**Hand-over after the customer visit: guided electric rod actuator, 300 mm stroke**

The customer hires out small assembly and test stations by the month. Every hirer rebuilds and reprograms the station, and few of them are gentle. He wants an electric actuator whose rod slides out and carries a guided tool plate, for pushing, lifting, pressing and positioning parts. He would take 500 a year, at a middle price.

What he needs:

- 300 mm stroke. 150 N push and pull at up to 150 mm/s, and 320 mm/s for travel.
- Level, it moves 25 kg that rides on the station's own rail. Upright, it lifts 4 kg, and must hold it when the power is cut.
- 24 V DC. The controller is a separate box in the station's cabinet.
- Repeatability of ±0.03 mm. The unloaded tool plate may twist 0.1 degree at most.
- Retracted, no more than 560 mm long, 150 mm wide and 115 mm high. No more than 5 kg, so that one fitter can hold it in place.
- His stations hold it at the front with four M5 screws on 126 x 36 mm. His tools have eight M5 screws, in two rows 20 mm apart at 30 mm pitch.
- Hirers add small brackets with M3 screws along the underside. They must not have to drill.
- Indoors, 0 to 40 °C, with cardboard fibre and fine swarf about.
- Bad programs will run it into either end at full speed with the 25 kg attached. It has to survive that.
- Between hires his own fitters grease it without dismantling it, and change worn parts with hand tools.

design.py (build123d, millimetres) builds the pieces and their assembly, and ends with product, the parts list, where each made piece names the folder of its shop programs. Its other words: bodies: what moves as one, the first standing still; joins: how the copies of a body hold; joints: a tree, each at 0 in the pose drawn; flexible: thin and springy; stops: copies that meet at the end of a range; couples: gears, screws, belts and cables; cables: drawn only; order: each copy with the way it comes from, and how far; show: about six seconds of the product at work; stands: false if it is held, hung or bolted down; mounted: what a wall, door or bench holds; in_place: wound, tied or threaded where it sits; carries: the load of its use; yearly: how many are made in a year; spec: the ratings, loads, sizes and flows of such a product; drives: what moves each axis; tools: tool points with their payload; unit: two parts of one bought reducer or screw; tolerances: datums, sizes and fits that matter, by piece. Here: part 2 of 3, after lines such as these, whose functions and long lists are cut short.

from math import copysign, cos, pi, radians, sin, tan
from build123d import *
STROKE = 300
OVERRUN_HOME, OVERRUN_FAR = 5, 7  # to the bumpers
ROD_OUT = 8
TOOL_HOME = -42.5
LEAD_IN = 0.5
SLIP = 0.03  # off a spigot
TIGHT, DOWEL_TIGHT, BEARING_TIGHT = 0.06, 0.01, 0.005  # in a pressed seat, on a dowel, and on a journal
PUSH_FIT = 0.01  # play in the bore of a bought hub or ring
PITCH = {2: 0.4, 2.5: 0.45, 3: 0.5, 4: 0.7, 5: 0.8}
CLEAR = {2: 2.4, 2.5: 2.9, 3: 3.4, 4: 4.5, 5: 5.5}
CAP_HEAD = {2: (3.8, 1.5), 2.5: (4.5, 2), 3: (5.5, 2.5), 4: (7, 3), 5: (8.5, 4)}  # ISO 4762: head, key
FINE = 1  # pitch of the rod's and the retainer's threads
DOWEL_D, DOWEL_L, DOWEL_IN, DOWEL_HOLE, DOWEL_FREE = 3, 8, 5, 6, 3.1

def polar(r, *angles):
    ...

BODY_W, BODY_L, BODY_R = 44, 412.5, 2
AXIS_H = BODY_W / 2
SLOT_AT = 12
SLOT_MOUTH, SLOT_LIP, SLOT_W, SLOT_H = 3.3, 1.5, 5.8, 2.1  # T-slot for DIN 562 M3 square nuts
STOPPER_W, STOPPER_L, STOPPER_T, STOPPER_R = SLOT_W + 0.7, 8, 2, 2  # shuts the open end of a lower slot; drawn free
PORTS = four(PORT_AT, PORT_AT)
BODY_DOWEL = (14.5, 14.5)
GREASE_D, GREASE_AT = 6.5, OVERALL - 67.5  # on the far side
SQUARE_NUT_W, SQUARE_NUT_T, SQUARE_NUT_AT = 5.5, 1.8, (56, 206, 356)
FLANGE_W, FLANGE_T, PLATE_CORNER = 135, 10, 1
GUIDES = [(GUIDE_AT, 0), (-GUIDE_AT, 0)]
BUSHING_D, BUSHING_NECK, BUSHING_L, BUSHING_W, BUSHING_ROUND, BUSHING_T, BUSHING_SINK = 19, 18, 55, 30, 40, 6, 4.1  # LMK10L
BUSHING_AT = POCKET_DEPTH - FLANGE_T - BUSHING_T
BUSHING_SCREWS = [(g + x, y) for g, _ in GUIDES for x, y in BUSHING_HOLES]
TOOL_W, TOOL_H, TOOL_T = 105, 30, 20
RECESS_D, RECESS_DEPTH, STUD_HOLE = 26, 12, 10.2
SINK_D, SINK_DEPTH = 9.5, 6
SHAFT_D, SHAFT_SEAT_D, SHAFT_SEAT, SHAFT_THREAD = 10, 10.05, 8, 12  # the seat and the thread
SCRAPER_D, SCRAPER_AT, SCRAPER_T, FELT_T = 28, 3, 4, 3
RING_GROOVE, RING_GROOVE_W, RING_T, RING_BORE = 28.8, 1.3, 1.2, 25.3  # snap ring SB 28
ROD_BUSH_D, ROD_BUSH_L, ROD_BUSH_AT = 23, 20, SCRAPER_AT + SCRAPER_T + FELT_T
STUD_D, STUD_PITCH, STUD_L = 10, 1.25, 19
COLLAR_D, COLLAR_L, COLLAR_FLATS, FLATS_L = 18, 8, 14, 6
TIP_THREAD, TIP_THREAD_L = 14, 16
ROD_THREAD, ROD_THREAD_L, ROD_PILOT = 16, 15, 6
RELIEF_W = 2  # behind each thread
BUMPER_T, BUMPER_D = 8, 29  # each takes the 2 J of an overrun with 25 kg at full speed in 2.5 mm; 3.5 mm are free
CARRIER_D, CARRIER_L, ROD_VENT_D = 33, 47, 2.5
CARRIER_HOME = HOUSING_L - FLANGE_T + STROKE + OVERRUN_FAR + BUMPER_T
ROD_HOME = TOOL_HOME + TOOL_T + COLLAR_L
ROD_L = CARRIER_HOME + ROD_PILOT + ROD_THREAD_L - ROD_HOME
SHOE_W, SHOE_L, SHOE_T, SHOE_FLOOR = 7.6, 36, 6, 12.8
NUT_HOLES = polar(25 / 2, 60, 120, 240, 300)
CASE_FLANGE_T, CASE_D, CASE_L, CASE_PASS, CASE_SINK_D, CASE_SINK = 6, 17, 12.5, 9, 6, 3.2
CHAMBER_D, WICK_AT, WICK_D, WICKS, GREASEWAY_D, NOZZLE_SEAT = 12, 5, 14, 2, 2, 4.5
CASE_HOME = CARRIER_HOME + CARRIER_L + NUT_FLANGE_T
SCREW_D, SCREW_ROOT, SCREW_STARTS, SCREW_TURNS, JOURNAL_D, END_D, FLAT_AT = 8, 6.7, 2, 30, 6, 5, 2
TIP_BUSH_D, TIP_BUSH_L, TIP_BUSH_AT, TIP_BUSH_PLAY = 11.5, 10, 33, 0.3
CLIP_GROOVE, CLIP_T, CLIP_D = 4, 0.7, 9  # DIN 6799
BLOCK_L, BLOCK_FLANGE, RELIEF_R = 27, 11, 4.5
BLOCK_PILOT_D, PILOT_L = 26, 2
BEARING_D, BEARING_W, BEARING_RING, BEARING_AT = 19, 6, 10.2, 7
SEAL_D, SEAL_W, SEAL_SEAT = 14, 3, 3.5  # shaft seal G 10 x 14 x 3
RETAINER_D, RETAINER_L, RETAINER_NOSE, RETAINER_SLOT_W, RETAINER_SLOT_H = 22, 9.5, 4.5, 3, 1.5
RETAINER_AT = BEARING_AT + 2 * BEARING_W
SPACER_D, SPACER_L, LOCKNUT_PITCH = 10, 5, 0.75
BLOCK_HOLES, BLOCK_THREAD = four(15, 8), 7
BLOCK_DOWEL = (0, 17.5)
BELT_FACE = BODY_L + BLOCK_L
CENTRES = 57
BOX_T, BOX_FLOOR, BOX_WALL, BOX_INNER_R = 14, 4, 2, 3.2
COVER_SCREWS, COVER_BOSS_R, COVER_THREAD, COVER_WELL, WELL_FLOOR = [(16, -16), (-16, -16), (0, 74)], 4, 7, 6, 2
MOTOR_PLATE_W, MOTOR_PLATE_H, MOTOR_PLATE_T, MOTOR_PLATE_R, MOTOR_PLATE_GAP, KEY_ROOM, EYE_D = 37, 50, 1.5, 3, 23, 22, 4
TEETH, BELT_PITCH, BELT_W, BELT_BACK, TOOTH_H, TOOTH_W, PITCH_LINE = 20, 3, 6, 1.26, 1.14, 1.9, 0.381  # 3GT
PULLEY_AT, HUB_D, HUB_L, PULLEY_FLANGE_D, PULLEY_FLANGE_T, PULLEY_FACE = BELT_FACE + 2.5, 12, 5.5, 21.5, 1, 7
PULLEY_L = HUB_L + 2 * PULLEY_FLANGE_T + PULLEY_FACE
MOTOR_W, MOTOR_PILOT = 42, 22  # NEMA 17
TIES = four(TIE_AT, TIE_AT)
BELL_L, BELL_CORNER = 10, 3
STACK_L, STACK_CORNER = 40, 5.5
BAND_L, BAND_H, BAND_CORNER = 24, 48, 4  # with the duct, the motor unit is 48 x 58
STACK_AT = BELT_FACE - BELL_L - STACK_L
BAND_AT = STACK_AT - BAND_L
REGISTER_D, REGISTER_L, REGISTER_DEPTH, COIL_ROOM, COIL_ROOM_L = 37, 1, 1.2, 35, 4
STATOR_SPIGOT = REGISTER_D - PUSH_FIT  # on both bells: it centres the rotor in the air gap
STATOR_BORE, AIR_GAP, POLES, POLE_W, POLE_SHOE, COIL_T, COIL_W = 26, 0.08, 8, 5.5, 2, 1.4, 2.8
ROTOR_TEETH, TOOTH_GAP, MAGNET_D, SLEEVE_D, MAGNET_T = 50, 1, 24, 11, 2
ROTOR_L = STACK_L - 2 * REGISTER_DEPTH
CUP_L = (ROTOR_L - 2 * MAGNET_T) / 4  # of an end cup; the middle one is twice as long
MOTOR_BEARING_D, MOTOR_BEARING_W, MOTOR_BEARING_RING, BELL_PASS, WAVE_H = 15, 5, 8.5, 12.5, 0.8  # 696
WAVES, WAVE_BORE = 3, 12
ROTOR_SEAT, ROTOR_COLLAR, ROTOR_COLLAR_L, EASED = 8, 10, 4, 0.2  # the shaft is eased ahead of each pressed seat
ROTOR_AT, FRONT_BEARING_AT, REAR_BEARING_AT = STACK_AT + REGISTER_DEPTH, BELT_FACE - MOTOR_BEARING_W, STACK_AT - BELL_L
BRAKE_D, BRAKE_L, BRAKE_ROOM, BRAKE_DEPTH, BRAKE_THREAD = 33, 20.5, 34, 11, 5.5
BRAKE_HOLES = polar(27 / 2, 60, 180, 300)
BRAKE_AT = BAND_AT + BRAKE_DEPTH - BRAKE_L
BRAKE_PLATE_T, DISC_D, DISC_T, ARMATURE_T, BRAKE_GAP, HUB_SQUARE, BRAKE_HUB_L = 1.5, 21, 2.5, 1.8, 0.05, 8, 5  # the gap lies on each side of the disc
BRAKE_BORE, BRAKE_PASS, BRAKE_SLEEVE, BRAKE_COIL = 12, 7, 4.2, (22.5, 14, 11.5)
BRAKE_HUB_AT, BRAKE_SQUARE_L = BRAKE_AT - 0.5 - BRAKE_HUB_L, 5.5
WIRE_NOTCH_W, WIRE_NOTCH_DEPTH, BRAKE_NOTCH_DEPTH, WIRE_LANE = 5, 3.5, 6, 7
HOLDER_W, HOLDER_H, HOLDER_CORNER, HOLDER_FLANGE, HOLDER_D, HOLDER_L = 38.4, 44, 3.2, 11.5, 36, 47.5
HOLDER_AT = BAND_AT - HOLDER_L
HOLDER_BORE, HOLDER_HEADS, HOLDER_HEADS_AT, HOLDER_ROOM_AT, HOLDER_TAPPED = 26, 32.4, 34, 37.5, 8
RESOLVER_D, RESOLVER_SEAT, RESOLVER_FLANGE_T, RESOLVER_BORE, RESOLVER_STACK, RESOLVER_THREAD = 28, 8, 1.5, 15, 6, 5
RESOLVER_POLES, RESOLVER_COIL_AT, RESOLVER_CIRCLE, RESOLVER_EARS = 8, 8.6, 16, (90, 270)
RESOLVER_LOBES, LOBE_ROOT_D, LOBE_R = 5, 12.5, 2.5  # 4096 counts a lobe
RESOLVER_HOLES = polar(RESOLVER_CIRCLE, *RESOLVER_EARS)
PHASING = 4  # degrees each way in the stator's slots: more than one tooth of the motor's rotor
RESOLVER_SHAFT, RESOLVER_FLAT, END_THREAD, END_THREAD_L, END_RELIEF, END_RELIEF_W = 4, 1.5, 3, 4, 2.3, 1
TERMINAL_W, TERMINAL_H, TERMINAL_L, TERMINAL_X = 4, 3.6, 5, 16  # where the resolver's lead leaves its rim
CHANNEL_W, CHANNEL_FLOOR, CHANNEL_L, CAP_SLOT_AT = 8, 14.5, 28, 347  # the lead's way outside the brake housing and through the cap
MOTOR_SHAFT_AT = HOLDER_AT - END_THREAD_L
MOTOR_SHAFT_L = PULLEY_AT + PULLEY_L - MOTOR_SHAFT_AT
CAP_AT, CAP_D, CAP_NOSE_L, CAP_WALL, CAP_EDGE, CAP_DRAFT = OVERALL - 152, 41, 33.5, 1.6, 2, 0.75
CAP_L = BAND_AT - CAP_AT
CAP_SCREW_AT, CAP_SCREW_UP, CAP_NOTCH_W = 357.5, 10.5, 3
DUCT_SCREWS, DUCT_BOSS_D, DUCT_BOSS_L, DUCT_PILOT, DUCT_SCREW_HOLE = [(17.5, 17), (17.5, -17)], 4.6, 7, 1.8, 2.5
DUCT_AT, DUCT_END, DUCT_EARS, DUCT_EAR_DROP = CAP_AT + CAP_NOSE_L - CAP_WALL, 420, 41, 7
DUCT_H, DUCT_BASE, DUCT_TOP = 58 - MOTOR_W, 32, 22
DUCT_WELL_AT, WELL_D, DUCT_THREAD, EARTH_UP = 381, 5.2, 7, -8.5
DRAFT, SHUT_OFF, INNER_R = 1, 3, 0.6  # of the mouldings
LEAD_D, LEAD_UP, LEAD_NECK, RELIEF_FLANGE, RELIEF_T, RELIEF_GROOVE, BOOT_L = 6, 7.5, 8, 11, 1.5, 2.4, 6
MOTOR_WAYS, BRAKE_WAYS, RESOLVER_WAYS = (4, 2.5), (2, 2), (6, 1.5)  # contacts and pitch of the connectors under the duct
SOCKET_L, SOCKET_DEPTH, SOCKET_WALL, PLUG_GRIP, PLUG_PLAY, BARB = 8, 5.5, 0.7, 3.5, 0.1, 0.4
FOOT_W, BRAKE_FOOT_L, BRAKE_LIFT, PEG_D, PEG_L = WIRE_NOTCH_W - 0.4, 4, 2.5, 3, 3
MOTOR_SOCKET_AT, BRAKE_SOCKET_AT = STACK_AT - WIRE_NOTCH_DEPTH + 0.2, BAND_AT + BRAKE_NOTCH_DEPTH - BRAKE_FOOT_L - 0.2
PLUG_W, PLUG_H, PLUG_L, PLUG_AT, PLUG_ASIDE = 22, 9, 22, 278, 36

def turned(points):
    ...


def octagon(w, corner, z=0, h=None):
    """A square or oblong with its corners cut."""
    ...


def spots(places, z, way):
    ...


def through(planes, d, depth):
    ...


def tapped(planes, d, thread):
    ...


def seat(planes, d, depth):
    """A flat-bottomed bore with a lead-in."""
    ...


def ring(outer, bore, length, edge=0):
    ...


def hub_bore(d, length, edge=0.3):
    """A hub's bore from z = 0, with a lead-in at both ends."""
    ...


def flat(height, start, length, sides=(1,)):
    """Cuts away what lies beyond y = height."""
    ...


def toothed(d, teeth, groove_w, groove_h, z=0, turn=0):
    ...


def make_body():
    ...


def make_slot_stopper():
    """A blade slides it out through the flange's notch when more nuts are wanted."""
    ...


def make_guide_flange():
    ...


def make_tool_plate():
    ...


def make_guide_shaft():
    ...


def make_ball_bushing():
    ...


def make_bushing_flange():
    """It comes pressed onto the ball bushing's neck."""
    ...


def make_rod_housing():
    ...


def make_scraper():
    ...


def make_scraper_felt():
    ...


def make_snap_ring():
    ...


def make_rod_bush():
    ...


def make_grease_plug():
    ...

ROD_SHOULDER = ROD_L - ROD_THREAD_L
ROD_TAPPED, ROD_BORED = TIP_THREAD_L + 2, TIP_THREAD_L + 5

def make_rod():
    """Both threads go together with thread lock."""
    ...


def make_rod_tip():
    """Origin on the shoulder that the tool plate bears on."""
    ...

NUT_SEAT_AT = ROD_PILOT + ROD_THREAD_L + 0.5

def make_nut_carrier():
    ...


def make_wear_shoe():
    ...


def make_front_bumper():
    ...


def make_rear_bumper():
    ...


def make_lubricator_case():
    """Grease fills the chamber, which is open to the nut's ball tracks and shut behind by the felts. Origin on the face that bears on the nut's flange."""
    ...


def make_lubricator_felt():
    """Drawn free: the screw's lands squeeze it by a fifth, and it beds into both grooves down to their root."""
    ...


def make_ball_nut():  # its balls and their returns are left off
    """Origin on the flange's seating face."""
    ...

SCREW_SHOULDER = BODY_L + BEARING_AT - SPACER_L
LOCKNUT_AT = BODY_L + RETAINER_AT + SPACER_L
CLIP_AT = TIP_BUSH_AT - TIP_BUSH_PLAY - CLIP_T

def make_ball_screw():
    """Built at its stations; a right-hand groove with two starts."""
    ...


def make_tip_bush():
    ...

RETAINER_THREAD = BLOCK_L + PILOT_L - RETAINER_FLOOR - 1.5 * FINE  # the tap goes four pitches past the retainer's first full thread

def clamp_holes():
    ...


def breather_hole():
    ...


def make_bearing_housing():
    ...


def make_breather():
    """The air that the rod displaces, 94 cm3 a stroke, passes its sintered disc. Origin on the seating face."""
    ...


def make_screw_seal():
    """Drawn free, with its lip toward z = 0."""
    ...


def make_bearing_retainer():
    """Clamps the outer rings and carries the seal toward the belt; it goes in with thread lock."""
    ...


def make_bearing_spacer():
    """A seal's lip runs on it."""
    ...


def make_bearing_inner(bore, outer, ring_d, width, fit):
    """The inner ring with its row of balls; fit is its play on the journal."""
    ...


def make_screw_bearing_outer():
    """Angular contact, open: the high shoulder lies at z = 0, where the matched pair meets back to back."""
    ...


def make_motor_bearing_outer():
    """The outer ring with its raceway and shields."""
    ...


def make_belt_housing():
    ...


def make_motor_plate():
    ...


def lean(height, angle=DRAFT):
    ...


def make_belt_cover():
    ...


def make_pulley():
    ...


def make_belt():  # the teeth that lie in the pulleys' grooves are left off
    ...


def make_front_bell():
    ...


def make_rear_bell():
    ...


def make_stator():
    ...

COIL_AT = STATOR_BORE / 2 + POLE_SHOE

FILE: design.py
def make_winding():
    with BuildPart() as coil:
        with BuildSketch(Plane((COIL_AT, 0, STACK_L / 2), (0, 0, 1), (1, 0, 0))):
            RectangleRounded(ROTOR_L + 2 * COIL_W, POLE_W + 2 * COIL_W, COIL_W)
            Rectangle(ROTOR_L, POLE_W, mode=Mode.SUBTRACT)
        extrude(amount=COIL_T)
    with BuildPart() as part:
        with PolarLocations(0, POLES):
            add(coil.part)
        with Locations((0, 0, REGISTER_DEPTH - COIL_W - 0.8)):  # the wires from coil to coil
            add(ring(2 * (COIL_AT + COIL_T) - 0.2, 2 * COIL_AT + 1.2, 1.2))
    return part.part


def make_rotor_cup(length, turn):
    """The middle cup stands half a tooth from the two end cups."""
    with BuildPart() as part:
        extrude(toothed(STATOR_BORE - 2 * AIR_GAP, ROTOR_TEETH, TOOTH_GAP, 0.6, turn=turn), length)
        through(spots([(0, 0)], 0, -1), SLEEVE_D, length)
    return part.part


def make_rotor_magnet():
    """Magnetised along the axis; like poles of the two face the middle cup."""
    return ring(MAGNET_D, SLEEVE_D, MAGNET_T)


def make_rotor_sleeve():
    """Non-magnetic, as the shaft is. Cups and magnets come bonded onto it, and ground true to its bore."""
    with BuildPart() as part:
        Cylinder(SLEEVE_D / 2, ROTOR_L, align=(Align.CENTER, Align.CENTER, Align.MIN))
        hub_bore(ROTOR_SEAT + PUSH_FIT, ROTOR_L, LEAD_IN)
    return part.part


def motor_shaft_section():
    """From the resolver's end. Resolver rotor, brake hub, rotor, pulley and both bearings each stop on a shoulder."""
    seat_at, hub_end = HOLDER_AT + END_RELIEF_W, BRAKE_HUB_AT + BRAKE_HUB_L + BRAKE_SQUARE_L
    resolver_end, journal_end, collar_at = HOLDER_AT + RESOLVER_STACK, REAR_BEARING_AT + MOTOR_BEARING_W, ROTOR_AT + ROTOR_L
    stations = [(END_THREAD, MOTOR_SHAFT_AT, 0.4), (END_THREAD, HOLDER_AT), (END_RELIEF, HOLDER_AT), (END_RELIEF, seat_at), (RESOLVER_SHAFT, seat_at, 0.3), (RESOLVER_SHAFT, resolver_end),
                (END_D, resolver_end, 0.15), (END_D, hub_end), (JOURNAL_D - EASED, hub_end), (JOURNAL_D - EASED, REAR_BEARING_AT - LEAD_IN), (JOURNAL_D, REAR_BEARING_AT), (JOURNAL_D, journal_end),
                (ROTOR_SEAT - EASED, journal_end), (ROTOR_SEAT - EASED, ROTOR_AT - LEAD_IN), (ROTOR_SEAT, ROTOR_AT), (ROTOR_SEAT, collar_at), (ROTOR_COLLAR, collar_at),
                (ROTOR_COLLAR, collar_at + ROTOR_COLLAR_L), (ROTOR_SEAT, collar_at + ROTOR_COLLAR_L), (ROTOR_SEAT, FRONT_BEARING_AT), (JOURNAL_D, FRONT_BEARING_AT), (JOURNAL_D, BELT_FACE),
                (JOURNAL_D - EASED, BELT_FACE + LEAD_IN), (JOURNAL_D - EASED, PULLEY_AT), (END_D, PULLEY_AT), (END_D, PULLEY_AT + PULLEY_L, LEAD_IN)]
    return [(0, 0), *[(d, round(station - MOTOR_SHAFT_AT, 3), *edge) for d, station, *edge in stations], (0, MOTOR_SHAFT_L)]


SHAFT_FLATS = [(RESOLVER_FLAT, END_THREAD_L + 0.5, RESOLVER_STACK - 0.5), (FLAT_AT, BRAKE_HUB_AT - MOTOR_SHAFT_AT - 0.5, BRAKE_HUB_L + 1), (FLAT_AT, PULLEY_AT - MOTOR_SHAFT_AT + 0.5, HUB_L)]  # height, start and length
KNURL_L = 10  # next to the collar, so the rotor meets it last
KNURL_END = ROTOR_AT + ROTOR_L - 3 - MOTOR_SHAFT_AT


def make_motor_shaft():  # the rotor is pressed onto a straight knurl, which is drawn plain
    with BuildPart() as part:
        revolve(turned(motor_shaft_section()), Axis.Z)
        for height, start, length in SHAFT_FLATS:
            flat(height, start, length)
    return part.part


def make_wave_spring():
    """Preloads the motor's bearings: its crests stand into the rear one's outer ring."""
    sheet, reach, high = 0.2, MOTOR_BEARING_D / 2, WAVE_H + 0.5
    crests = [(-reach, 0), (-5, 0), (-0.5, high - sheet), (0.5, high - sheet), (5, 0), (reach, 0)]
    with BuildPart() as wave:
        with BuildSketch(Plane.YZ):
            Polygon(*crests, *[(x, z + sheet) for x, z in crests[::-1]], align=None)
        extrude(amount=reach)
        with BuildSketch():
            Polygon((0, 0), *polar(2 * reach, -180 / WAVES, 180 / WAVES), align=None)
        extrude(amount=high, mode=Mode.INTERSECT)
    with BuildPart() as part:
        with PolarLocations(0, WAVES):
            add(wave.part)
        add(ring(MOTOR_BEARING_D - 0.3, WAVE_BORE, high), mode=Mode.INTERSECT)
    return part.part


DISC_AT = BRAKE_PLATE_T + BRAKE_GAP
ARMATURE_AT = DISC_AT + DISC_T + BRAKE_GAP
FIELD_AT = ARMATURE_AT + ARMATURE_T


def make_brake():
    """End plate, three sleeves and the coil's body; the springs lie in the body."""
    with BuildPart() as part:
        add(ring(BRAKE_D, BRAKE_BORE, BRAKE_PLATE_T))
        revolve(turned([(BRAKE_BORE, FIELD_AT), (BRAKE_D, FIELD_AT, 0.3), (BRAKE_D, BRAKE_L, 0.3), (BELL_PASS - 0.05, BRAKE_L), (BELL_PASS - 0.05, BRAKE_L + 1.5, 0.3), (BRAKE_PASS, BRAKE_L + 1.5),
                        (BRAKE_PASS, FIELD_AT + 1), (BRAKE_BORE, FIELD_AT + 1)]), Axis.Z)
        with Locations((0, 0, FIELD_AT)):
            add(make_brake_coil(), mode=Mode.SUBTRACT)
        with BuildSketch():
            with Locations(*BRAKE_HOLES):
                Circle(BRAKE_SLEEVE / 2)
        extrude(amount=FIELD_AT + 1)
        through(spots(BRAKE_HOLES, 0, -1), CLEAR[2.5], BRAKE_L)
    return part.part


def make_brake_coil():
    return ring(*BRAKE_COIL)


def make_brake_armature():
    """Drawn pulled in, with the disc free."""
    with BuildPart() as part:
        add(ring(BRAKE_D, BRAKE_BORE, ARMATURE_T))
        through(spots(BRAKE_HOLES, 0, -1), BRAKE_SLEEVE + 0.1, ARMATURE_T)
    return part.part


def make_brake_disc():
    with BuildPart() as part:
        with BuildSketch():
            Circle(DISC_D / 2)
            RectangleRounded(HUB_SQUARE + 0.04, HUB_SQUARE + 0.04, 1, mode=Mode.SUBTRACT)
        extrude(amount=DISC_T)
    return part.part


def make_brake_hub():
    with BuildPart() as part:
        add(ring(HUB_D, END_D, BRAKE_HUB_L, 0.3))
        with BuildSketch(Plane.XY.offset(BRAKE_HUB_L)):
            RectangleRounded(HUB_SQUARE, HUB_SQUARE, 1)
        extrude(amount=BRAKE_SQUARE_L)
        hub_bore(END_D + PUSH_FIT, BRAKE_HUB_L + BRAKE_SQUARE_L, 0.2)
        through([Plane((0, HUB_D / 2, BRAKE_HUB_L / 2), z_dir=(0, 1, 0))], 3, HUB_D / 2)
    return part.part


def cap_screw_holes(x, origin):
    return [Plane((-x, up, CAP_SCREW_AT - origin), z_dir=(-1, 0, 0)) for up in (CAP_SCREW_UP, -CAP_SCREW_UP)]


CHANNELS = [(CHANNEL_FLOOR, CHANNEL_L), (HOLDER_BORE / 2 - 1, TERMINAL_L)]  # floor and length: for the resolver's lead, and for its terminal block


def make_brake_housing():
    """Closes the brake's room and carries the resolver's stator, whose lead lies in an open channel outside."""
    top = HOLDER_L + REGISTER_L
    with BuildPart() as part:
        extrude(octagon(HOLDER_W, HOLDER_CORNER, HOLDER_L - HOLDER_FLANGE, HOLDER_H), HOLDER_FLANGE)
        revolve(turned([(0, 0), (HOLDER_D, 0, 0.3), (HOLDER_D, HOLDER_L), (REGISTER_D - SLIP, HOLDER_L), (REGISTER_D - SLIP, top, 0.3), (0, top)]), Axis.Z)
        rear = spots([(0, 0)], top, 1)
        through(rear, HOLDER_BORE, top)
        through(rear, HOLDER_HEADS, top - HOLDER_HEADS_AT)
        through(rear, BRAKE_ROOM, top - HOLDER_ROOM_AT)
        seat(spots([(0, 0)], 0, -1), RESOLVER_D, RESOLVER_SEAT)
        through(spots(TIES, HOLDER_L, 1), CLEAR[3], HOLDER_FLANGE)
        tapped(spots(RESOLVER_HOLES, 0, -1), 2, RESOLVER_THREAD)
        through(cap_screw_holes(HOLDER_W / 2, HOLDER_AT), 2.5, HOLDER_TAPPED)
        for floor, length in CHANNELS:
            with BuildSketch(Plane((floor, 0, length / 2), (0, 0, 1), (1, 0, 0))):
                SlotCenterToCenter(length, CHANNEL_W)
            extrude(amount=CHANNEL_W, mode=Mode.SUBTRACT)
    return part.part


def make_resolver_stator():
    """Origin on the flange's seating face."""
    with BuildPart() as part:
        revolve(turned([(HOLDER_BORE - 2, -RESOLVER_FLANGE_T), (HOLDER_D, -RESOLVER_FLANGE_T), (HOLDER_D, 0), (RESOLVER_D - SLIP, 0), (RESOLVER_D - SLIP, RESOLVER_STACK + 1, 0.3), (HOLDER_BORE - 2, RESOLVER_STACK + 1)]), Axis.Z)
        with BuildSketch():
            with PolarLocations(RESOLVER_BORE / 2, RESOLVER_POLES):
                Rectangle(5, 2, align=(Align.MIN, Align.CENTER))
                with Locations((-0.4, 0)):
                    Rectangle(1.3, 4.4, align=(Align.MIN, Align.CENTER))
            Circle(RESOLVER_BORE / 2, mode=Mode.SUBTRACT)
        extrude(amount=RESOLVER_STACK)
        with Locations((TERMINAL_X + TERMINAL_H / 2, 0, 0)):
            Box(TERMINAL_H + 1, TERMINAL_W, TERMINAL_L, align=(Align.MAX, Align.CENTER, Align.MIN))
        with BuildSketch():
            for ear in RESOLVER_EARS:
                SlotArc(Edge.make_circle(RESOLVER_CIRCLE, start_angle=ear - PHASING, end_angle=ear + PHASING), CLEAR[2])
        extrude(amount=-RESOLVER_FLANGE_T, mode=Mode.SUBTRACT)
    return part.part


def make_resolver_winding():
    with BuildPart() as coil:
        with BuildSketch(Plane((RESOLVER_COIL_AT, 0, RESOLVER_STACK / 2), (0, 0, 1), (1, 0, 0))):
            RectangleRounded(RESOLVER_STACK + 4, 6, 2)
            Rectangle(RESOLVER_STACK, 2, mode=Mode.SUBTRACT)
        extrude(amount=2.6)
    with BuildPart() as part:
        with PolarLocations(0, RESOLVER_POLES):
            add(coil.part)
        with Locations((0, 0, RESOLVER_STACK + 1.6)):
            add(ring(2 * RESOLVER_COIL_AT + 4.6, 2 * RESOLVER_COIL_AT + 1, 1.2))
    return part.part


def make_resolver_rotor():
    """Its bore has a flat, so it goes back at the same angle after the brake is changed."""
    with BuildPart() as part:
        with BuildSketch() as lobes:
            RegularPolygon(LOBE_ROOT_D / 2, RESOLVER_LOBES, major_radius=False)
            fillet(lobes.vertices(), LOBE_R)
        extrude(amount=RESOLVER_STACK)
        with BuildSketch():
            Circle((RESOLVER_SHAFT + PUSH_FIT) / 2)
            with Locations((0, RESOLVER_FLAT + PUSH_FIT)):
                Rectangle(RESOLVER_SHAFT, RESOLVER_SHAFT, align=(Align.CENTER, Align.MIN), mode=Mode.SUBTRACT)
        extrude(amount=RESOLVER_STACK, mode=Mode.SUBTRACT)
    return part.part


# ================================================================ covers and lead
def cap_solid(wall=0):
    """The cap's outside, or with a wall the room in it; origin on the closed end."""
    square_l = CAP_L - CAP_NOSE_L - wall
    corner = BAND_CORNER - wall * (2 - 2 ** 0.5)
    with BuildPart() as square:
        loft([octagon(MOTOR_W - 2 * inset, corner, z, BAND_H - 2 * inset) for inset, z in ((wall + lean(square_l, CAP_DRAFT), CAP_NOSE_L + wall), (wall, CAP_L))])
        if wall:
            fillet(square.edges() - square.edges().group_by(Axis.Z)[-1], INNER_R)
    with BuildPart() as part:
        with Locations((0, 0, wall)):
            Cone(CAP_D / 2 - wall - lean(CAP_NOSE_L, CAP_DRAFT), CAP_D / 2 - wall, CAP_NOSE_L + 1, align=(Align.CENTER, Align.CENTER, Align.MIN))
        fillet(part.edges().sort_by(Axis.Z)[0], max(CAP_EDGE - wall, INNER_R))
        add(square.part)
    return part.part


def cap_pilots():
    with BuildPart() as part:
        with Locations(*[(x, y, CAP_NOSE_L) for x, y in DUCT_SCREWS]):
            Cone(DUCT_PILOT / 2, DUCT_PILOT / 2 - 0.05, DUCT_BOSS_L - 1.2, align=(Align.CENTER, Align.CENTER, Align.MIN))
    return part.part


def cap_notches():
    """They run out to the rim: two for the screws, and one under the duct that slides on past the resolver's lead."""
    with BuildPart() as part:
        for side, up, station, width in ((-1, CAP_SCREW_UP, CAP_SCREW_AT, CAP_NOTCH_W), (-1, -CAP_SCREW_UP, CAP_SCREW_AT, CAP_NOTCH_W), (1, 0, CAP_SLOT_AT, CHANNEL_W)):
            run = BAND_AT - station
            mouth = width / 2 + lean(run, SHUT_OFF)
            with BuildSketch(Plane((side * (MOTOR_W / 2 - 2 * CAP_WALL), up, station - CAP_AT), (0, 0, 1), (side, 0, 0))):
                Circle(width / 2)
                Polygon((0, -width / 2), (run, -mouth), (run, mouth), (0, width / 2), align=None)
            extrude(amount=MOTOR_W)
    return part.part


def make_resolver_cap():
    with BuildPart() as part:
        add(cap_solid())
        add(cap_solid(CAP_WALL), mode=Mode.SUBTRACT)
        with Locations(*[(x, y, CAP_NOSE_L + 1) for x, y in DUCT_SCREWS]):
            Cone(DUCT_BOSS_D / 2 + lean(DUCT_BOSS_L), DUCT_BOSS_D / 2, DUCT_BOSS_L - 1, align=(Align.CENTER, Align.CENTER, Align.MIN))
        add(cap_pilots(), mode=Mode.SUBTRACT)
        add(cap_notches(), mode=Mode.SUBTRACT)
    return part.part


DUCT_L = DUCT_END - DUCT_AT
DUCT_WELL = DUCT_WELL_AT - DUCT_AT


def duct_plan(x, width, start, end, r):
    with BuildSketch(Plane((x, 0, (start + end) / 2), (0, 0, 1), (1, 0, 0))) as plan:
        RectangleRounded(end - start, width, r) if r else Rectangle(end - start, width)
    return plan.sketch


def duct_solid(wall=0):
    """The duct's outside, or with a wall the room in it; X rises from the side of the motor."""
    high = DUCT_H - wall
    top = DUCT_BASE - (DUCT_BASE - DUCT_TOP) * high / DUCT_H
    with BuildPart() as part:
        loft([duct_plan(0, DUCT_BASE - 2.1 * wall, wall, DUCT_L - wall, 0), duct_plan(high, top - 2.1 * wall, wall + lean(high), DUCT_L - wall - lean(high, SHUT_OFF), 0)])
        if wall:
            fillet(part.edges() - part.edges().group_by(Axis.X)[0], INNER_R)
        else:
            fillet(part.edges().group_by(Axis.X)[-1].filter_by(Axis.Z), CAP_EDGE)
    return part.part


def duct_neck():
    """The notch in the rear wall that holds the strain relief."""
    with BuildPart() as part:
        with BuildSketch(Plane.XY.offset(DUCT_L - 2 * CAP_WALL)):
            Polygon((0, -LEAD_NECK / 2 - lean(LEAD_UP, SHUT_OFF)), (LEAD_UP, -LEAD_NECK / 2), (LEAD_UP, LEAD_NECK / 2), (0, LEAD_NECK / 2 + lean(LEAD_UP, SHUT_OFF)), align=None)
            with Locations((LEAD_UP, 0)):
                Circle(LEAD_NECK / 2)
        extrude(amount=2 * CAP_WALL)
    return part.part


def duct_well():
    with BuildPart() as part:
        with Locations(Plane((WELL_FLOOR, 0, DUCT_WELL), z_dir=(1, 0, 0))):
            Cone(WELL_D / 2, WELL_D / 2 + lean(DUCT_H), DUCT_H, align=(Align.CENTER, Align.CENTER, Align.MIN))
    return part.part


def duct_as_moulded():
    boss = WELL_D / 2 + 1.3
    with BuildPart() as ears:  # the front wall is wider, and reaches down beside the cap's nose
        loft([duct_plan(0, DUCT_EARS, 0, CAP_WALL, 0), duct_plan(-DUCT_EAR_DROP, DUCT_EARS - 1, lean(DUCT_EAR_DROP), CAP_WALL - lean(DUCT_EAR_DROP, 0.5), 0)])
        loft([duct_plan(0, DUCT_EARS, 0, CAP_WALL, 0), duct_plan(DUCT_H - 3, DUCT_TOP, lean(DUCT_H - 3), CAP_WALL - lean(DUCT_H - 3), 0)])
        through(spots([(-MOTOR_W / 2, 0)], 0, -1), CAP_D + 0.4, CAP_WALL)
    with BuildPart() as part:
        add(duct_solid())
        add(duct_solid(CAP_WALL), mode=Mode.SUBTRACT)
        add(ears.part)
        with Locations(Plane((0, 0, DUCT_WELL), z_dir=(1, 0, 0))):
            Cone(boss, boss + lean(DUCT_H - 1), DUCT_H - 1, align=(Align.CENTER, Align.CENTER, Align.MIN))
        add(duct_well(), mode=Mode.SUBTRACT)
        through([Plane((0, 0, DUCT_WELL), z_dir=(-1, 0, 0))], CLEAR[2.5], WELL_FLOOR)
        add(duct_neck(), mode=Mode.SUBTRACT)
    return part.part


DUCT_EAR_HOLES = [(x - MOTOR_W / 2, y) for x, y in DUCT_SCREWS]


def make_cable_duct():
    with BuildPart() as part:
        add(duct_as_moulded())
        through(spots(DUCT_EAR_HOLES, 0, -1), DUCT_SCREW_HOLE, CAP_WALL)
    return part.part


def make_strain_relief():
    """Moulded onto the lead; the origin lies on the lead, in the middle of the duct's rear wall."""
    with BuildPart() as part:
        for width, start, length in ((LEAD_NECK, -RELIEF_GROOVE / 2, RELIEF_GROOVE), (RELIEF_FLANGE, RELIEF_GROOVE / 2, RELIEF_T), (RELIEF_FLANGE, -RELIEF_GROOVE / 2 - RELIEF_T, RELIEF_T)):
            with BuildSketch(Plane.XY.offset(start)):
                Circle(width / 2)
                Rectangle(LEAD_UP, width, align=(Align.MAX, Align.CENTER))
            extrude(amount=length)
        revolve(turned([(0, RELIEF_GROOVE / 2), (LEAD_NECK + 1, RELIEF_GROOVE / 2), (LEAD_D + 1.4, BOOT_L + RELIEF_GROOVE), (0, BOOT_L + RELIEF_GROOVE)]), Axis.Z)
        through(spots([(0, 0)], BOOT_L + RELIEF_GROOVE, 1), LEAD_D, 2 * BOOT_L)
    return part.part


def connector_size(ways):
    """Height and width of a socket."""
    contacts, pitch = ways
    return 2 * pitch + 1, (contacts + 1) * pitch


def contacts_of(ways, z):
    contacts, pitch = ways
    with BuildSketch(Plane.XY.offset(z)) as pins:
        with Locations((connector_size(ways)[0] / 2, 0)), GridLocations(0, pitch, 1, contacts):
            Rectangle(0.6, 0.6)
    return pins.sketch


def socket_shell(ways):
    """It lies on x = 0 and opens toward +Z. The roof has a window for the plug's barb, and one wall a keyway."""
    high, wide = connector_size(ways)
    floor = SOCKET_L - SOCKET_DEPTH
    with BuildPart() as part:
        Box(high, wide, SOCKET_L, align=(Align.MIN, Align.CENTER, Align.MIN))
        with BuildSketch(Plane.XY.offset(floor)):
            with Locations((high / 2, 0)):
                Rectangle(high - 2 * SOCKET_WALL, wide - 2 * SOCKET_WALL)
            with Locations((high / 2, wide / 2)):
                Rectangle(1, 3 * SOCKET_WALL)
        extrude(amount=SOCKET_DEPTH, mode=Mode.SUBTRACT)
        with Locations((high, 0, floor + 0.5)):
            Box(3 * SOCKET_WALL, 2.4, 2.1, align=(Align.CENTER, Align.CENTER, Align.MIN), mode=Mode.SUBTRACT)
        extrude(contacts_of(ways, floor), SOCKET_DEPTH - 2)
    return part.part


def make_motor_socket():
    """It comes on the winding; the stator shuts its foot in the rear bell's notch."""
    with BuildPart() as part:
        add(socket_shell(MOTOR_WAYS))
        Box(MOTOR_W / 2 - COIL_AT - COIL_T, FOOT_W, STACK_AT - MOTOR_SOCKET_AT, align=(Align.MAX, Align.CENTER, Align.MIN))
    return part.part


def make_brake_socket():
    """It comes on the brake's body, and its foot slides into the rear bell's notch."""
    axis = (-MOTOR_W / 2 - BRAKE_LIFT, WIRE_LANE)
    with BuildPart() as part:
        add(socket_shell(BRAKE_WAYS))
        with BuildSketch():
            Rectangle(-axis[0] / 2, FOOT_W, align=(Align.MAX, Align.CENTER))
            with Locations(axis):
                Circle(BRAKE_D / 2, mode=Mode.SUBTRACT)
        extrude(amount=BRAKE_FOOT_L)
    return part.part


def make_resolver_socket():
    """It comes on the resolver's lead, and its ribbed peg is pushed into the rear bell."""
    peg = PEG_D + 0.1
    with BuildPart() as stem:
        revolve(turned([(0, 0), (peg, 0), (peg, PEG_L, 0.4), (0, PEG_L)]), Axis.Z)
    with BuildPart() as part:
        add(socket_shell(RESOLVER_WAYS))
        with Locations(Plane((0, 0, SOCKET_L / 2), z_dir=(-1, 0, 0))):
            add(stem.part)
    return part.part


def make_branch_plug(ways):
    """On a branch of the lead; it has its socket's origin."""
    high, wide = connector_size(ways)
    floor, inset = SOCKET_L - SOCKET_DEPTH, SOCKET_WALL + PLUG_PLAY / 2
    with BuildPart() as part:
        with BuildSketch(Plane.XY.offset(floor)):
            with Locations((high / 2, 0)):
                Rectangle(high - 2 * inset, wide - 2 * inset)
            with Locations((high / 2, wide / 2 - inset)):  # key
                Rectangle(0.8, 2 * SOCKET_WALL)
        extrude(amount=SOCKET_DEPTH + PLUG_GRIP)
        chamfer(part.edges().group_by(Axis.Z)[0], 0.3)
        with BuildSketch(Plane.XZ):
            roof = high - inset
            Polygon((roof - 0.1, floor + 0.6), (roof, floor + 0.6), (roof + BARB, floor + 2.2), (roof + BARB, floor + 2.5), (roof - 0.1, floor + 2.5), align=None)
        extrude(amount=1, both=True)
        extrude(contacts_of(ways, floor), SOCKET_DEPTH + PLUG_GRIP, mode=Mode.SUBTRACT)
    return part.part


def make_plug():
    """Keyed 16-way plug with a latch; it stands on y = 0 and mates toward -Z."""
    with BuildPart() as part:
        Box(PLUG_W, PLUG_H, PLUG_L, align=(Align.CENTER, Align.MIN, Align.MIN))
        fillet(part.edges().filter_by(Axis.Z), 0.8)
        with BuildSketch():
            with Locations((0, PLUG_H / 2)):
                with GridLocations(2.5, 3.5, 8, 2):
                    Rectangle(1.6, 1.6)
            with Locations((PLUG_W / 2 - 3, PLUG_H)):
                Rectangle(1.5, 2)
        extrude(amount=8, mode=Mode.SUBTRACT)
        with BuildSketch(Plane.YZ):
            Polygon((PLUG_H - 1, 2), (PLUG_H - 1, 6), (PLUG_H + 1, 6), (PLUG_H + 1, 18), (PLUG_H + 2.2, 18), (PLUG_H + 2.2, 4), align=None)
        extrude(amount=3, both=True)
    return part.part


def make_earth_lug():
    with BuildPart() as part:
        with BuildSketch():
            Circle(2.6)
            Rectangle(7, 2.4, align=(Align.MIN, Align.CENTER))
            Circle(CLEAR[2.5] / 2, mode=Mode.SUBTRACT)
        extrude(amount=0.6)
        with Locations(Plane((4, 0, 1.3), z_dir=(1, 0, 0))):
            Cylinder(1.3, 5, align=(Align.CENTER, Align.CENTER, Align.MIN))
    return part.part


# ================================================================ standard fasteners
def hex_socket(z, key, depth):
    with BuildSketch(Plane.XY.offset(z)) as socket:
        RegularPolygon(key / 2, 6, major_radius=False)
    extrude(socket.sketch, -depth, mode=Mode.SUBTRACT)


def make_cap_screw(d, length):
    head, key = CAP_HEAD[d]
    with BuildPart() as part:
        revolve(turned([(0, -length), (d, -length, 0.12 * d), (d, 0), (head, 0), (head, d, 0.1 * d), (0, d)]), Axis.Z)
        hex_socket(d, key, 0.55 * d)
    return part.part


def make_pan_screw(d, length, head, high, point):
    with BuildPart() as part:
        revolve(turned([(0, -length), (d - 2 * point[0], -length), (d, point[1] - length), (d, 0), (head, 0), (head, 0.45 * high), (0.85 * head, 0.8 * high), (0.58 * head, high), (0, high)]), Axis.Z)
        with Locations((0, 0, high)):
            Box(0.5 * head, 0.12 * head, high, mode=Mode.SUBTRACT)
            Box(0.12 * head, 0.5 * head, high, mode=Mode.SUBTRACT)
    return part.part


def make_set_screw(d, length):
    with BuildPart() as part:
        revolve(turned([(0, -length), (d, -length, 0.12 * d), (d, 0), (0, 0)]), Axis.Z)
        hex_socket(0, d / 2, 0.39 * d)
    return part.part


def make_hex_nut(d, flats, high):
    with BuildPart() as part:
        with BuildSketch():
            RegularPolygon(flats / 2, 6, major_radius=False)
        extrude(amount=high)
        revolve(turned([(d, 0), (flats, 0), (1.2 * flats, 0.06 * flats), (1.2 * flats, high - 0.06 * flats), (flats, high), (d, high)]), Axis.Z, mode=Mode.INTERSECT)
    return part.part


def make_square_nut():
    with BuildPart() as part:
        with BuildSketch():
            Rectangle(SQUARE_NUT_W, SQUARE_NUT_W)
            Circle(3 / 2, mode=Mode.SUBTRACT)
        extrude(amount=SQUARE_NUT_T)
        chamfer(part.edges().filter_by(Axis.Y), 0.2)
    return part.part


def make_dowel():
    with BuildPart() as part:
        revolve(turned([(0, 0), (DOWEL_D, 0, 0.3), (DOWEL_D, DOWEL_L, 0.3), (0, DOWEL_L)]), Axis.Z)
    return part.part


def make_e_clip():
    with BuildPart() as part:
        with BuildSketch():
            Circle(CLIP_D / 2)
            Circle(CLIP_GROOVE / 2, mode=Mode.SUBTRACT)
            Rectangle(CLIP_D, 3.34, align=(Align.MIN, Align.CENTER), mode=Mode.SUBTRACT)
        extrude(amount=CLIP_T)
    return part.part


# ================================================================ placing
def point(station, x=0, y=0):
    return [station, x, AXIS_H + y]


def at(station, x=0, y=0):
    return Location(Plane(point(station, x, y), (0, 1, 0), (1, 0, 0)))


def ahead(station, x=0, y=0):
    """For a screw that is driven from the front."""
    return at(station, x, y) * Rot(180, 0, 0)


def rod_at(home, x=0, y=0):
    return at(home - ROD_OUT, x, y)


def motor_at(station, x=0, y=0):
    return at(station, x, CENTRES + y)


FAR, NEAR, UP = Rot(0, 90, 0), Rot(0, -90, 0), Rot(-90, 0, 0)  # turn a piece's Z to the far side, the near side, upward
CAP_SIDE = MOTOR_W / 2 - lean(BAND_AT - CAP_SCREW_AT, CAP_DRAFT)
SOCKETS = {MOTOR_WAYS: (MOTOR_SOCKET_AT, MOTOR_W / 2, 0), BRAKE_WAYS: (BRAKE_SOCKET_AT, MOTOR_W / 2 + BRAKE_LIFT, -WIRE_LANE), RESOLVER_WAYS: (BAND_AT, MOTOR_W / 2, WIRE_LANE)}
RELIEF_AT = DUCT_END - (CAP_WALL + lean(LEAD_UP + RELIEF_FLANGE / 2, SHUT_OFF)) / 2

if __name__ == "__main__":
    m4x20, m4x8, m5x16 = make_cap_screw(4, 20), make_cap_screw(4, 8), make_cap_screw(5, 16)
    m3x80, m3x16, m3x10 = make_cap_screw(3, 80), make_cap_screw(3, 16), make_cap_screw(3, 10)
    m25x25, m25x8, m2x6 = make_cap_screw(2.5, 25), make_cap_screw(2.5, 8), make_cap_screw(2, 6)
    pan_screw, tapping_screw = make_pan_screw(2.5, 6, 5, 2.1, (0.3, 0.3)), make_pan_screw(2.2, 6.5, 4.2, 1.8, (0.9, 1.75))
    grub_m3, grub_m4 = make_set_screw(3, 4), make_set_screw(4, 4)
    dowel, square_nut, pulley = make_dowel(), make_square_nut(), make_pulley()
    bushing, bushing_flange = make_ball_bushing(), make_bushing_flange()
    shaft, shoe, wick = make_guide_shaft(), make_wear_shoe(), make_lubricator_felt()
    spacer, seal, stopper = make_bearing_spacer(), make_screw_seal(), make_slot_stopper()
    screw_inner, screw_outer = make_bearing_inner(JOURNAL_D, BEARING_D, BEARING_RING, BEARING_W, PUSH_FIT), make_screw_bearing_outer()
    motor_inner, motor_outer = make_bearing_inner(JOURNAL_D, MOTOR_BEARING_D, MOTOR_BEARING_RING, MOTOR_BEARING_W, -BEARING_TIGHT), make_motor_bearing_outer()
    end_cup, magnet = make_rotor_cup(CUP_L, 0), make_rotor_magnet()
    screw_bearings = [place(BODY_L + BEARING_AT + BEARING_W) for place in (ahead, at)]
    motor_bearings = [motor_at(FRONT_BEARING_AT), motor_at(REAR_BEARING_AT)]

    assembly = Compound(children=[
        at(0) * make_body(),  # Body-1
        at(GREASE_AT, BODY_W / 2) * FAR * make_grease_plug(),  # Grease plug-1
        *[at(station, x, SLOT_LIP - BODY_W / 2) * UP * square_nut for x in (SLOT_AT, -SLOT_AT) for station in SQUARE_NUT_AT],  # Square nut

        *[at(STOPPER_L / 2, x, SLOT_LIP - BODY_W / 2) * UP * stopper for x in (SLOT_AT, -SLOT_AT)],  # Slot stopper
        at(DOWEL_IN - DOWEL_L, *BODY_DOWEL) * dowel,  # Dowel-1
        at(BODY_L - DOWEL_IN, *BODY_DOWEL) * dowel,  # Dowel-2
        at(BELT_FACE - DOWEL_IN, *BLOCK_DOWEL) * dowel,  # Dowel-3
        at(-FLANGE_T) * make_guide_flange(),  # Guide flange-1
        *[ahead(-FLANGE_T, *place) * m4x20 for place in PORTS],  # Flange screw
        at(-FLANGE_T) * make_rod_housing(),  # Rod housing-1
        at(ROD_BUSH_AT - FLANGE_T) * make_rod_bush(),  # Rod bush-1
        at(SCRAPER_AT + SCRAPER_T - FLANGE_T) * make_scraper_felt(),  # Scraper felt-1
        at(SCRAPER_AT - FLANGE_T) * make_scraper(),  # Scraper-1
        at(SCRAPER_AT - RING_T - FLANGE_T) * make_snap_ring(),  # Snap ring-1
        *[at(BUSHING_AT, *place) * bushing for place in GUIDES],  # Ball bushing
        *[at(BUSHING_AT, *place) * bushing_flange for place in GUIDES],  # Bushing flange
        *[ahead(BUSHING_AT + BUSHING_SINK, *place) * m4x8 for place in BUSHING_SCREWS],  # Bushing screw, thread lock

        rod_at(TOOL_HOME) * make_tool_plate(),  # Tool plate-1
        rod_at(TOOL_HOME + RECESS_DEPTH) * Rot(180, 0, 0) * make_hex_nut(STUD_D, 16, 8.4),  # Rod nut-1
        *[rod_at(TOOL_HOME + TOOL_T - SHAFT_SEAT, *place) * shaft for place in GUIDES],  # Guide shaft
        *[ahead(TOOL_HOME + SINK_DEPTH - ROD_OUT, *place) * m5x16 for place in GUIDES],  # Shaft screw
        rod_at(TOOL_HOME + TOOL_T) * make_rod_tip(),  # Rod tip-1
        rod_at(ROD_HOME) * make_rod(),  # Rod-1
        rod_at(CARRIER_HOME - BUMPER_T) * make_front_bumper(),  # Front bumper-1
        rod_at(CARRIER_HOME) * make_nut_carrier(),  # Nut carrier-1
        *[rod_at(CARRIER_HOME + CARRIER_L / 2, side * SHOE_FLOOR) * turn * shoe for side, turn in ((1, FAR), (-1, NEAR))],  # Wear shoe
        rod_at(CARRIER_HOME + CARRIER_L) * make_ball_nut(),  # Ball nut-1
        *[rod_at(CASE_HOME + WICK_AT + k * FELT_T) * wick for k in range(WICKS)],  # Lubricator felt
        rod_at(CASE_HOME) * make_lubricator_case(),  # Lubricator case-1
        *[rod_at(CASE_HOME + CASE_FLANGE_T - CASE_SINK, *place) * m3x16 for place in NUT_HOLES],  # Nut screw, thread lock
        rod_at(CASE_HOME + CASE_FLANGE_T) * make_rear_bumper(),  # Rear bumper-1

        at(0) * make_ball_screw(),  # Ball screw-1
        at(TIP_BUSH_AT) * make_tip_bush(),  # Tip bush-1
        at(CLIP_AT) * make_e_clip(),  # E-clip-1
        *[at(station) * spacer for station in (SCREW_SHOULDER, LOCKNUT_AT - SPACER_L)],  # Bearing spacer
        *[place * screw_inner for place in screw_bearings],  # Screw bearing inner
        *[place * screw_outer for place in screw_bearings],  # Screw bearing outer
        at(LOCKNUT_AT) * make_hex_nut(JOURNAL_D, 10, 5.2),  # Locknut, thread lock-1
        at(BODY_L) * make_bearing_housing(),  # Bearing housing-1
        at(BODY_L + RETAINER_AT) * make_bearing_retainer(),  # Bearing retainer-1
        *[place * seal for place in (ahead(BODY_L + BEARING_AT - SEAL_SEAT + SEAL_W), at(BODY_L + RETAINER_AT + SEAL_SEAT - SEAL_W))],  # Screw seal
        at(BODY_L) * breather_hole()[0].location * make_breather(),  # Breather-1
        *[at(BODY_L + BLOCK_FLANGE, *place) * m4x20 for place in PORTS],  # Housing screw
        *[at(BODY_L) * hole.location * grub_m4 for hole in clamp_holes()],  # Clamp hole plug, thread lock

        at(BELT_FACE) * make_belt_housing(),  # Belt housing-1
        *[at(BELT_FACE + BOX_FLOOR, *place) * m3x10 for place in BLOCK_HOLES],  # Belt housing screw
        motor_at(BELT_FACE + BOX_FLOOR) * make_motor_plate(),  # Motor plate-1
        *[motor_at(BELT_FACE + BOX_FLOOR + MOTOR_PLATE_T, *place) * m3x10 for place in TIES],  # Motor screw
        *[at(PULLEY_AT, 0, up) * pulley for up in (0, CENTRES)],  # Pulley
        *[at(station, 0, up + FLAT_AT + 4) * UP * grub_m3 for station, up in ((PULLEY_AT + HUB_L / 2, 0), (PULLEY_AT + HUB_L / 2, CENTRES), (BRAKE_HUB_AT + BRAKE_HUB_L / 2, CENTRES))],  # Set screw, thread lock
        at(PULLEY_AT + HUB_L + PULLEY_FLANGE_T + (PULLEY_FACE - BELT_W) / 2) * make_belt(),  # Belt-1
        at(BELT_FACE + BOX_T) * make_belt_cover(),  # Belt cover-1
        *[at(BELT_FACE + BOX_T + WELL_FLOOR, *place) * m25x8 for place in COVER_SCREWS],  # Cover screw

        motor_at(BELT_FACE - BELL_L) * make_front_bell(),  # Motor front bell-1
        motor_at(STACK_AT) * make_stator(),  # Motor stator-1
        motor_at(STACK_AT) * make_winding(),  # Motor winding-1
        motor_at(ROTOR_AT + CUP_L + MAGNET_T) * make_rotor_cup(2 * CUP_L, 180 / ROTOR_TEETH),  # Motor rotor-1
        *[motor_at(ROTOR_AT + along) * end_cup for along in (0, ROTOR_L - CUP_L)],  # Rotor end cup
        *[motor_at(ROTOR_AT + along) * magnet for along in (CUP_L, ROTOR_L - CUP_L - MAGNET_T)],  # Rotor magnet
        motor_at(ROTOR_AT) * make_rotor_sleeve(),  # Rotor sleeve-1
        motor_at(MOTOR_SHAFT_AT) * make_motor_shaft(),  # Motor shaft-1
        *[place * motor_inner for place in motor_bearings],  # Motor bearing inner
        *[place * motor_outer for place in motor_bearings],  # Motor bearing outer
        motor_at(REAR_BEARING_AT - WAVE_H) * make_wave_spring(),  # Wave spring-1
        motor_at(BAND_AT) * make_rear_bell(),  # Motor rear bell-1
        motor_at(BRAKE_AT) * make_brake(),  # Brake-1
        motor_at(BRAKE_AT + FIELD_AT) * make_brake_coil(),  # Brake coil-1
        motor_at(BRAKE_AT + ARMATURE_AT) * make_brake_armature(),  # Brake armature-1
        motor_at(BRAKE_AT + DISC_AT) * make_brake_disc(),  # Brake disc-1
        motor_at(BRAKE_HUB_AT) * make_brake_hub(),  # Brake hub-1
        *[ahead(BRAKE_AT, x, CENTRES + y) * m25x25 for x, y in BRAKE_HOLES],  # Brake screw, thread lock
        motor_at(HOLDER_AT) * make_brake_housing(),  # Brake housing-1
        *[ahead(BAND_AT - HOLDER_FLANGE, x, CENTRES + y) * m3x80 for x, y in TIES],  # Tie bolt
        motor_at(HOLDER_AT) * make_resolver_stator(),  # Resolver stator-1
        motor_at(HOLDER_AT) * make_resolver_winding(),  # Resolver winding-1
        motor_at(HOLDER_AT) * make_resolver_rotor(),  # Resolver rotor-1
        ahead(HOLDER_AT, 0, CENTRES) * make_hex_nut(END_THREAD, 5.5, 2.4),  # Resolver nut, thread lock-1
        *[ahead(HOLDER_AT - RESOLVER_FLANGE_T, x, CENTRES + y) * m2x6 for x, y in RESOLVER_HOLES],  # Resolver screw
        motor_at(CAP_AT) * make_resolver_cap(),  # Resolver cap-1
        *[motor_at(CAP_AT) * hole.location * pan_screw for hole in cap_screw_holes(CAP_SIDE, CAP_AT)],  # Cap screw
        motor_at(*SOCKETS[MOTOR_WAYS]) * make_motor_socket(),  # Motor socket-1
        motor_at(*SOCKETS[BRAKE_WAYS]) * make_brake_socket(),  # Brake socket-1
        motor_at(*SOCKETS[RESOLVER_WAYS]) * make_resolver_socket(),  # Resolver socket-1
        motor_at(*SOCKETS[MOTOR_WAYS]) * make_branch_plug(MOTOR_WAYS),  # Motor plug-1
        motor_at(*SOCKETS[BRAKE_WAYS]) * make_branch_plug(BRAKE_WAYS),  # Brake plug-1
        motor_at(*SOCKETS[RESOLVER_WAYS]) * make_branch_plug(RESOLVER_WAYS),  # Resolver plug-1
        motor_at(DUCT_WELL_AT, MOTOR_W / 2, EARTH_UP) * FAR * Rot(0, 0, 180) * make_earth_lug(),  # Earth lug-1
        motor_at(DUCT_WELL_AT, MOTOR_W / 2 + 0.6, EARTH_UP) * FAR * pan_screw,  # Earth screw-1
        motor_at(DUCT_AT, MOTOR_W / 2) * make_cable_duct(),  # Cable duct-1
        motor_at(DUCT_WELL_AT, MOTOR_W / 2 + WELL_FLOOR) * FAR * m25x8,  # Duct screw-1
        *[ahead(DUCT_AT + lean(MOTOR_W / 2 - x - 2), x, CENTRES + y) * tapping_screw for x, y in DUCT_SCREWS],  # Duct front screw
        motor_at(RELIEF_AT, MOTOR_W / 2 + LEAD_UP) * make_strain_relief(),  # Strain relief-1
        at(PLUG_AT, PLUG_ASIDE, -AXIS_H) * make_plug(),  # Lead plug-1
    ])


# ================================================================ the product
def made(folder, material, finish, **more):
    return {"folder": folder, "material": material, "finish": finish, **more}


def thread(male, d, pitch, start, end):
    return {"male": male, "d": d, "pitch": pitch, "from": start if isinstance(start, list) else [0, 0, start], "to": end if isinstance(end, list) else [0, 0, end]}


def bell_bands(face, way):
    """The spigot on a bell's face toward the stator runs true to the bearing's seat."""
    bore = [0, 0, face - way * (COIL_ROOM_L + MOTOR_BEARING_W / 2)]
    return {"general": "ISO 2768-mK", "datums": [[0, (MOTOR_W + REGISTER_D) / 4, face], bore],
            "features": [{"at": bore, "size": "H6"}, {"at": [0, STATOR_SPIGOT / 2, face + way * REGISTER_L / 2], "size": "h7", "position": 0.02}]}


def copies(name, count, first=1):
    return [f"{name}-{k}" for k in range(first, first + count)]


def put(what, way, travel):
    return {"put": what if isinstance(what, list) else [what], "from": way, "travel": travel}


def on_motor(station, x, y, way):
    return ["frame", point(station, x, CENTRES + y), way]


def on_socket(ways, behind):
    station, x, y = SOCKETS[ways]
    return on_motor(station + behind, x + connector_size(ways)[0] / 2, y, REAR)


FRONT, REAR, ABOVE, BEYOND, BEFORE = [-1, 0, 0], [1, 0, 0], [0, 0, 1], [0, 1, 0], [0, -1, 0]
ALUMINIUM, TURNING_STEEL, LAMINATIONS = "aluminium 6061-T6", "free-cutting steel 11SMnPb30", "electrical steel M270-35A"
SILVER, BLACK_PLASTIC = "aluminium", "#241d1c plastic"
BALL_SCREW = "ball screw 8 x 12, rolled, C7, flanged nut, ends machined"
BUSHING = "linear ball bushing LMK10LUU, square flange, 10 x 19 x 55"
SCREW_BEARING = "angular contact ball bearing 726A, 6 x 19 x 6, matched back to back with light preload"
MOTOR_BEARING = "deep groove ball bearing 696ZZ C3, 6 x 15 x 5"
STEPPER = "hybrid stepper motor kit, 42 mm frame, 40 mm stack, 2-phase, 24 V 2.8 A, 0.9 ohm, 2.1 mH, 0.7 N m holding, 18 turns a pole, two N42SH magnets"
BRAKE = "spring-applied holding brake, 33 mm, 24 V 3 W, 0.25 N m"
RESOLVER = "variable-reluctance resolver, 28 mm, 5 lobes, 20480 counts a turn"
HOME_STOP, FAR_STOP = -ROD_OUT - OVERRUN_HOME, STROKE + OVERRUN_FAR - ROD_OUT
LEAD_X = MOTOR_W / 2 + LEAD_UP
LEAD_IN_AT, LEAD_OUT_AT = RELIEF_AT - RELIEF_GROOVE / 2 - RELIEF_T, RELIEF_AT + RELIEF_GROOVE + BOOT_L
LEAD_BEND = (AXIS_H + CENTRES - PLUG_H / 2) / 2
ROTOR_STACK = ["Motor rotor-1", *copies("Rotor end cup", 2), *copies("Rotor magnet", 2), "Rotor sleeve-1"]
MATED, PAST_SOCKET = SOCKET_L + PLUG_GRIP, WIRE_LANE + 1.5

product = {
    "name": "Guided electric rod actuator, one-axis robot, 300 mm stroke",
    "yearly": 500,
    "pieces": {
        "Body": made("body", "aluminium 6063-T6", SILVER),
        "Guide flange": made("guide_flange", ALUMINIUM, SILVER),
        "Tool plate": made("tool_plate", ALUMINIUM, SILVER),
        "Guide shaft": made("guide_shaft", "hardened shaft steel", "steel"),
        "Rod housing": made("rod_housing", ALUMINIUM, SILVER),
        "Scraper": made("scraper", "rubber NBR", "black rubber"),
        "Scraper felt": made("scraper_felt", "felt", "felt"),
        "Grease plug": made("grease_plug", "rubber NBR", "black rubber"),
        "Slot stopper": made("slot_stopper", "rubber NBR", "black rubber"),
        "Rod": made("rod", "steel C45", "chrome", threads=[thread(True, ROD_THREAD, FINE, ROD_SHOULDER + RELIEF_W, ROD_L), thread(False, TIP_THREAD, FINE, 0, ROD_TAPPED)]),
        "Rod tip": made("rod_tip", TURNING_STEEL, "nickel", threads=[thread(True, TIP_THREAD, FINE, COLLAR_L + RELIEF_W, COLLAR_L + TIP_THREAD_L), thread(True, STUD_D, STUD_PITCH, -RELIEF_W, -STUD_L)]),
        "Nut carrier": made("nut_carrier", ALUMINIUM, SILVER, threads=[thread(False, ROD_THREAD, FINE, ROD_PILOT, NUT_SEAT_AT)]),
        "Wear shoe": made("wear_shoe", "acetal (POM)", "white plastic"),
        "Front bumper": made("front_bumper", "rubber NBR", "black rubber"),
        "Rear bumper": made("rear_bumper", "rubber NBR", "black rubber"),
        "Lubricator case": made("lubricator_case", ALUMINIUM, SILVER),
        "Lubricator felt": made("lubricator_felt", "felt", "felt"),
        "Tip bush": made("tip_bush", "acetal (POM)", "white plastic"),
        "Bearing housing": made("bearing_housing", ALUMINIUM, SILVER, threads=[thread(False, RETAINER_D, FINE, BLOCK_L + PILOT_L, BLOCK_L + PILOT_L - RETAINER_THREAD)]),
        "Bearing retainer": made("bearing_retainer", TURNING_STEEL, "blackened steel", threads=[thread(True, RETAINER_D, FINE, RETAINER_NOSE, RETAINER_L)]),
        "Bearing spacer": made("bearing_spacer", TURNING_STEEL, "blackened steel"),
        "Belt housing": made("belt_housing", ALUMINIUM, "#241d1c paint"),
        "Motor plate": made("motor_plate", "steel DC01", "zinc steel"),
        "Belt cover": made("belt_cover", "ABS", BLACK_PLASTIC),
        "Motor front bell": made("motor_front_bell", ALUMINIUM, SILVER),
        "Motor rear bell": made("motor_rear_bell", ALUMINIUM, SILVER),
        "Motor shaft": made("motor_shaft", "stainless steel 303", "stainless steel", threads=[thread(True, END_THREAD, PITCH[END_THREAD], 0, END_THREAD_L)]),
        "Brake housing": made("brake_housing", ALUMINIUM, SILVER),
        "Resolver cap": made("resolver_cap", "ABS", BLACK_PLASTIC),
        "Cable duct": made("cable_duct", "ABS", BLACK_PLASTIC),

        "Ball screw": {"bought": BALL_SCREW, "material": "steel", "finish": "steel", "grams": 140, "threads": [thread(True, JOURNAL_D, LOCKNUT_PITCH, LOCKNUT_AT - 2, PULLEY_AT)]},
        "Ball nut": {"bought": BALL_SCREW, "material": "steel", "finish": "steel", "grams": 52},
        "Screw bearing inner": {"bought": SCREW_BEARING, "material": "steel", "finish": "steel", "grams": 2.5},
        "Screw bearing outer": {"bought": SCREW_BEARING, "material": "steel", "finish": "steel", "grams": 5.5},
        "Screw seal": {"bought": "shaft seal G 10 x 14 x 3, NBR, one lip", "material": "rubber", "finish": "black rubber", "grams": 0.5},
        "Breather": {"bought": "breather plug M5 with sintered bronze filter", "material": "brass", "finish": "brass", "grams": 1.7, "threads": [thread(True, 5, PITCH[5], 0, -4.5)]},
        "Ball bushing": {"bought": BUSHING, "material": "steel", "finish": "steel", "grams": 66},
        "Bushing flange": {"bought": BUSHING, "material": "steel", "finish": "blackened steel", "grams": 24},
        "Rod bush": {"bought": "plain bearing bush, PTFE-lined steel, 20 x 23 x 20", "material": "steel", "finish": "bronze", "grams": 15},
        "Snap ring": {"bought": "retaining ring for bores SB 28, spring steel clip", "material": "spring steel", "finish": "blackened steel", "grams": 1.4, "flexible": True},
        "Pulley": {"bought": "timing pulley 3GT, 20 teeth, 3 mm pitch, flanged, 5 mm bore", "material": "aluminium", "finish": "aluminium", "grams": 7, "threads": [thread(False, 3, PITCH[3], [0, HUB_D / 2, HUB_L / 2], [0, END_D / 2, HUB_L / 2])]},
        "Belt": {"bought": "toothed belt 3GT, 3 mm pitch, 174 long, 6 wide, glass cord", "material": "rubber", "finish": "black rubber", "grams": 2.6},
        "Motor stator": {"bought": STEPPER, "material": LAMINATIONS, "finish": "#241d1c paint", "grams": 275},
        "Motor winding": {"bought": STEPPER, "material": "copper", "finish": "copper", "grams": 27},
        "Motor rotor": {"bought": STEPPER, "material": LAMINATIONS, "finish": "steel", "grams": 52},
        "Rotor end cup": {"bought": STEPPER, "material": LAMINATIONS, "finish": "steel", "grams": 26},
        "Rotor magnet": {"bought": STEPPER, "material": "steel", "finish": "nickel", "grams": 5.4},
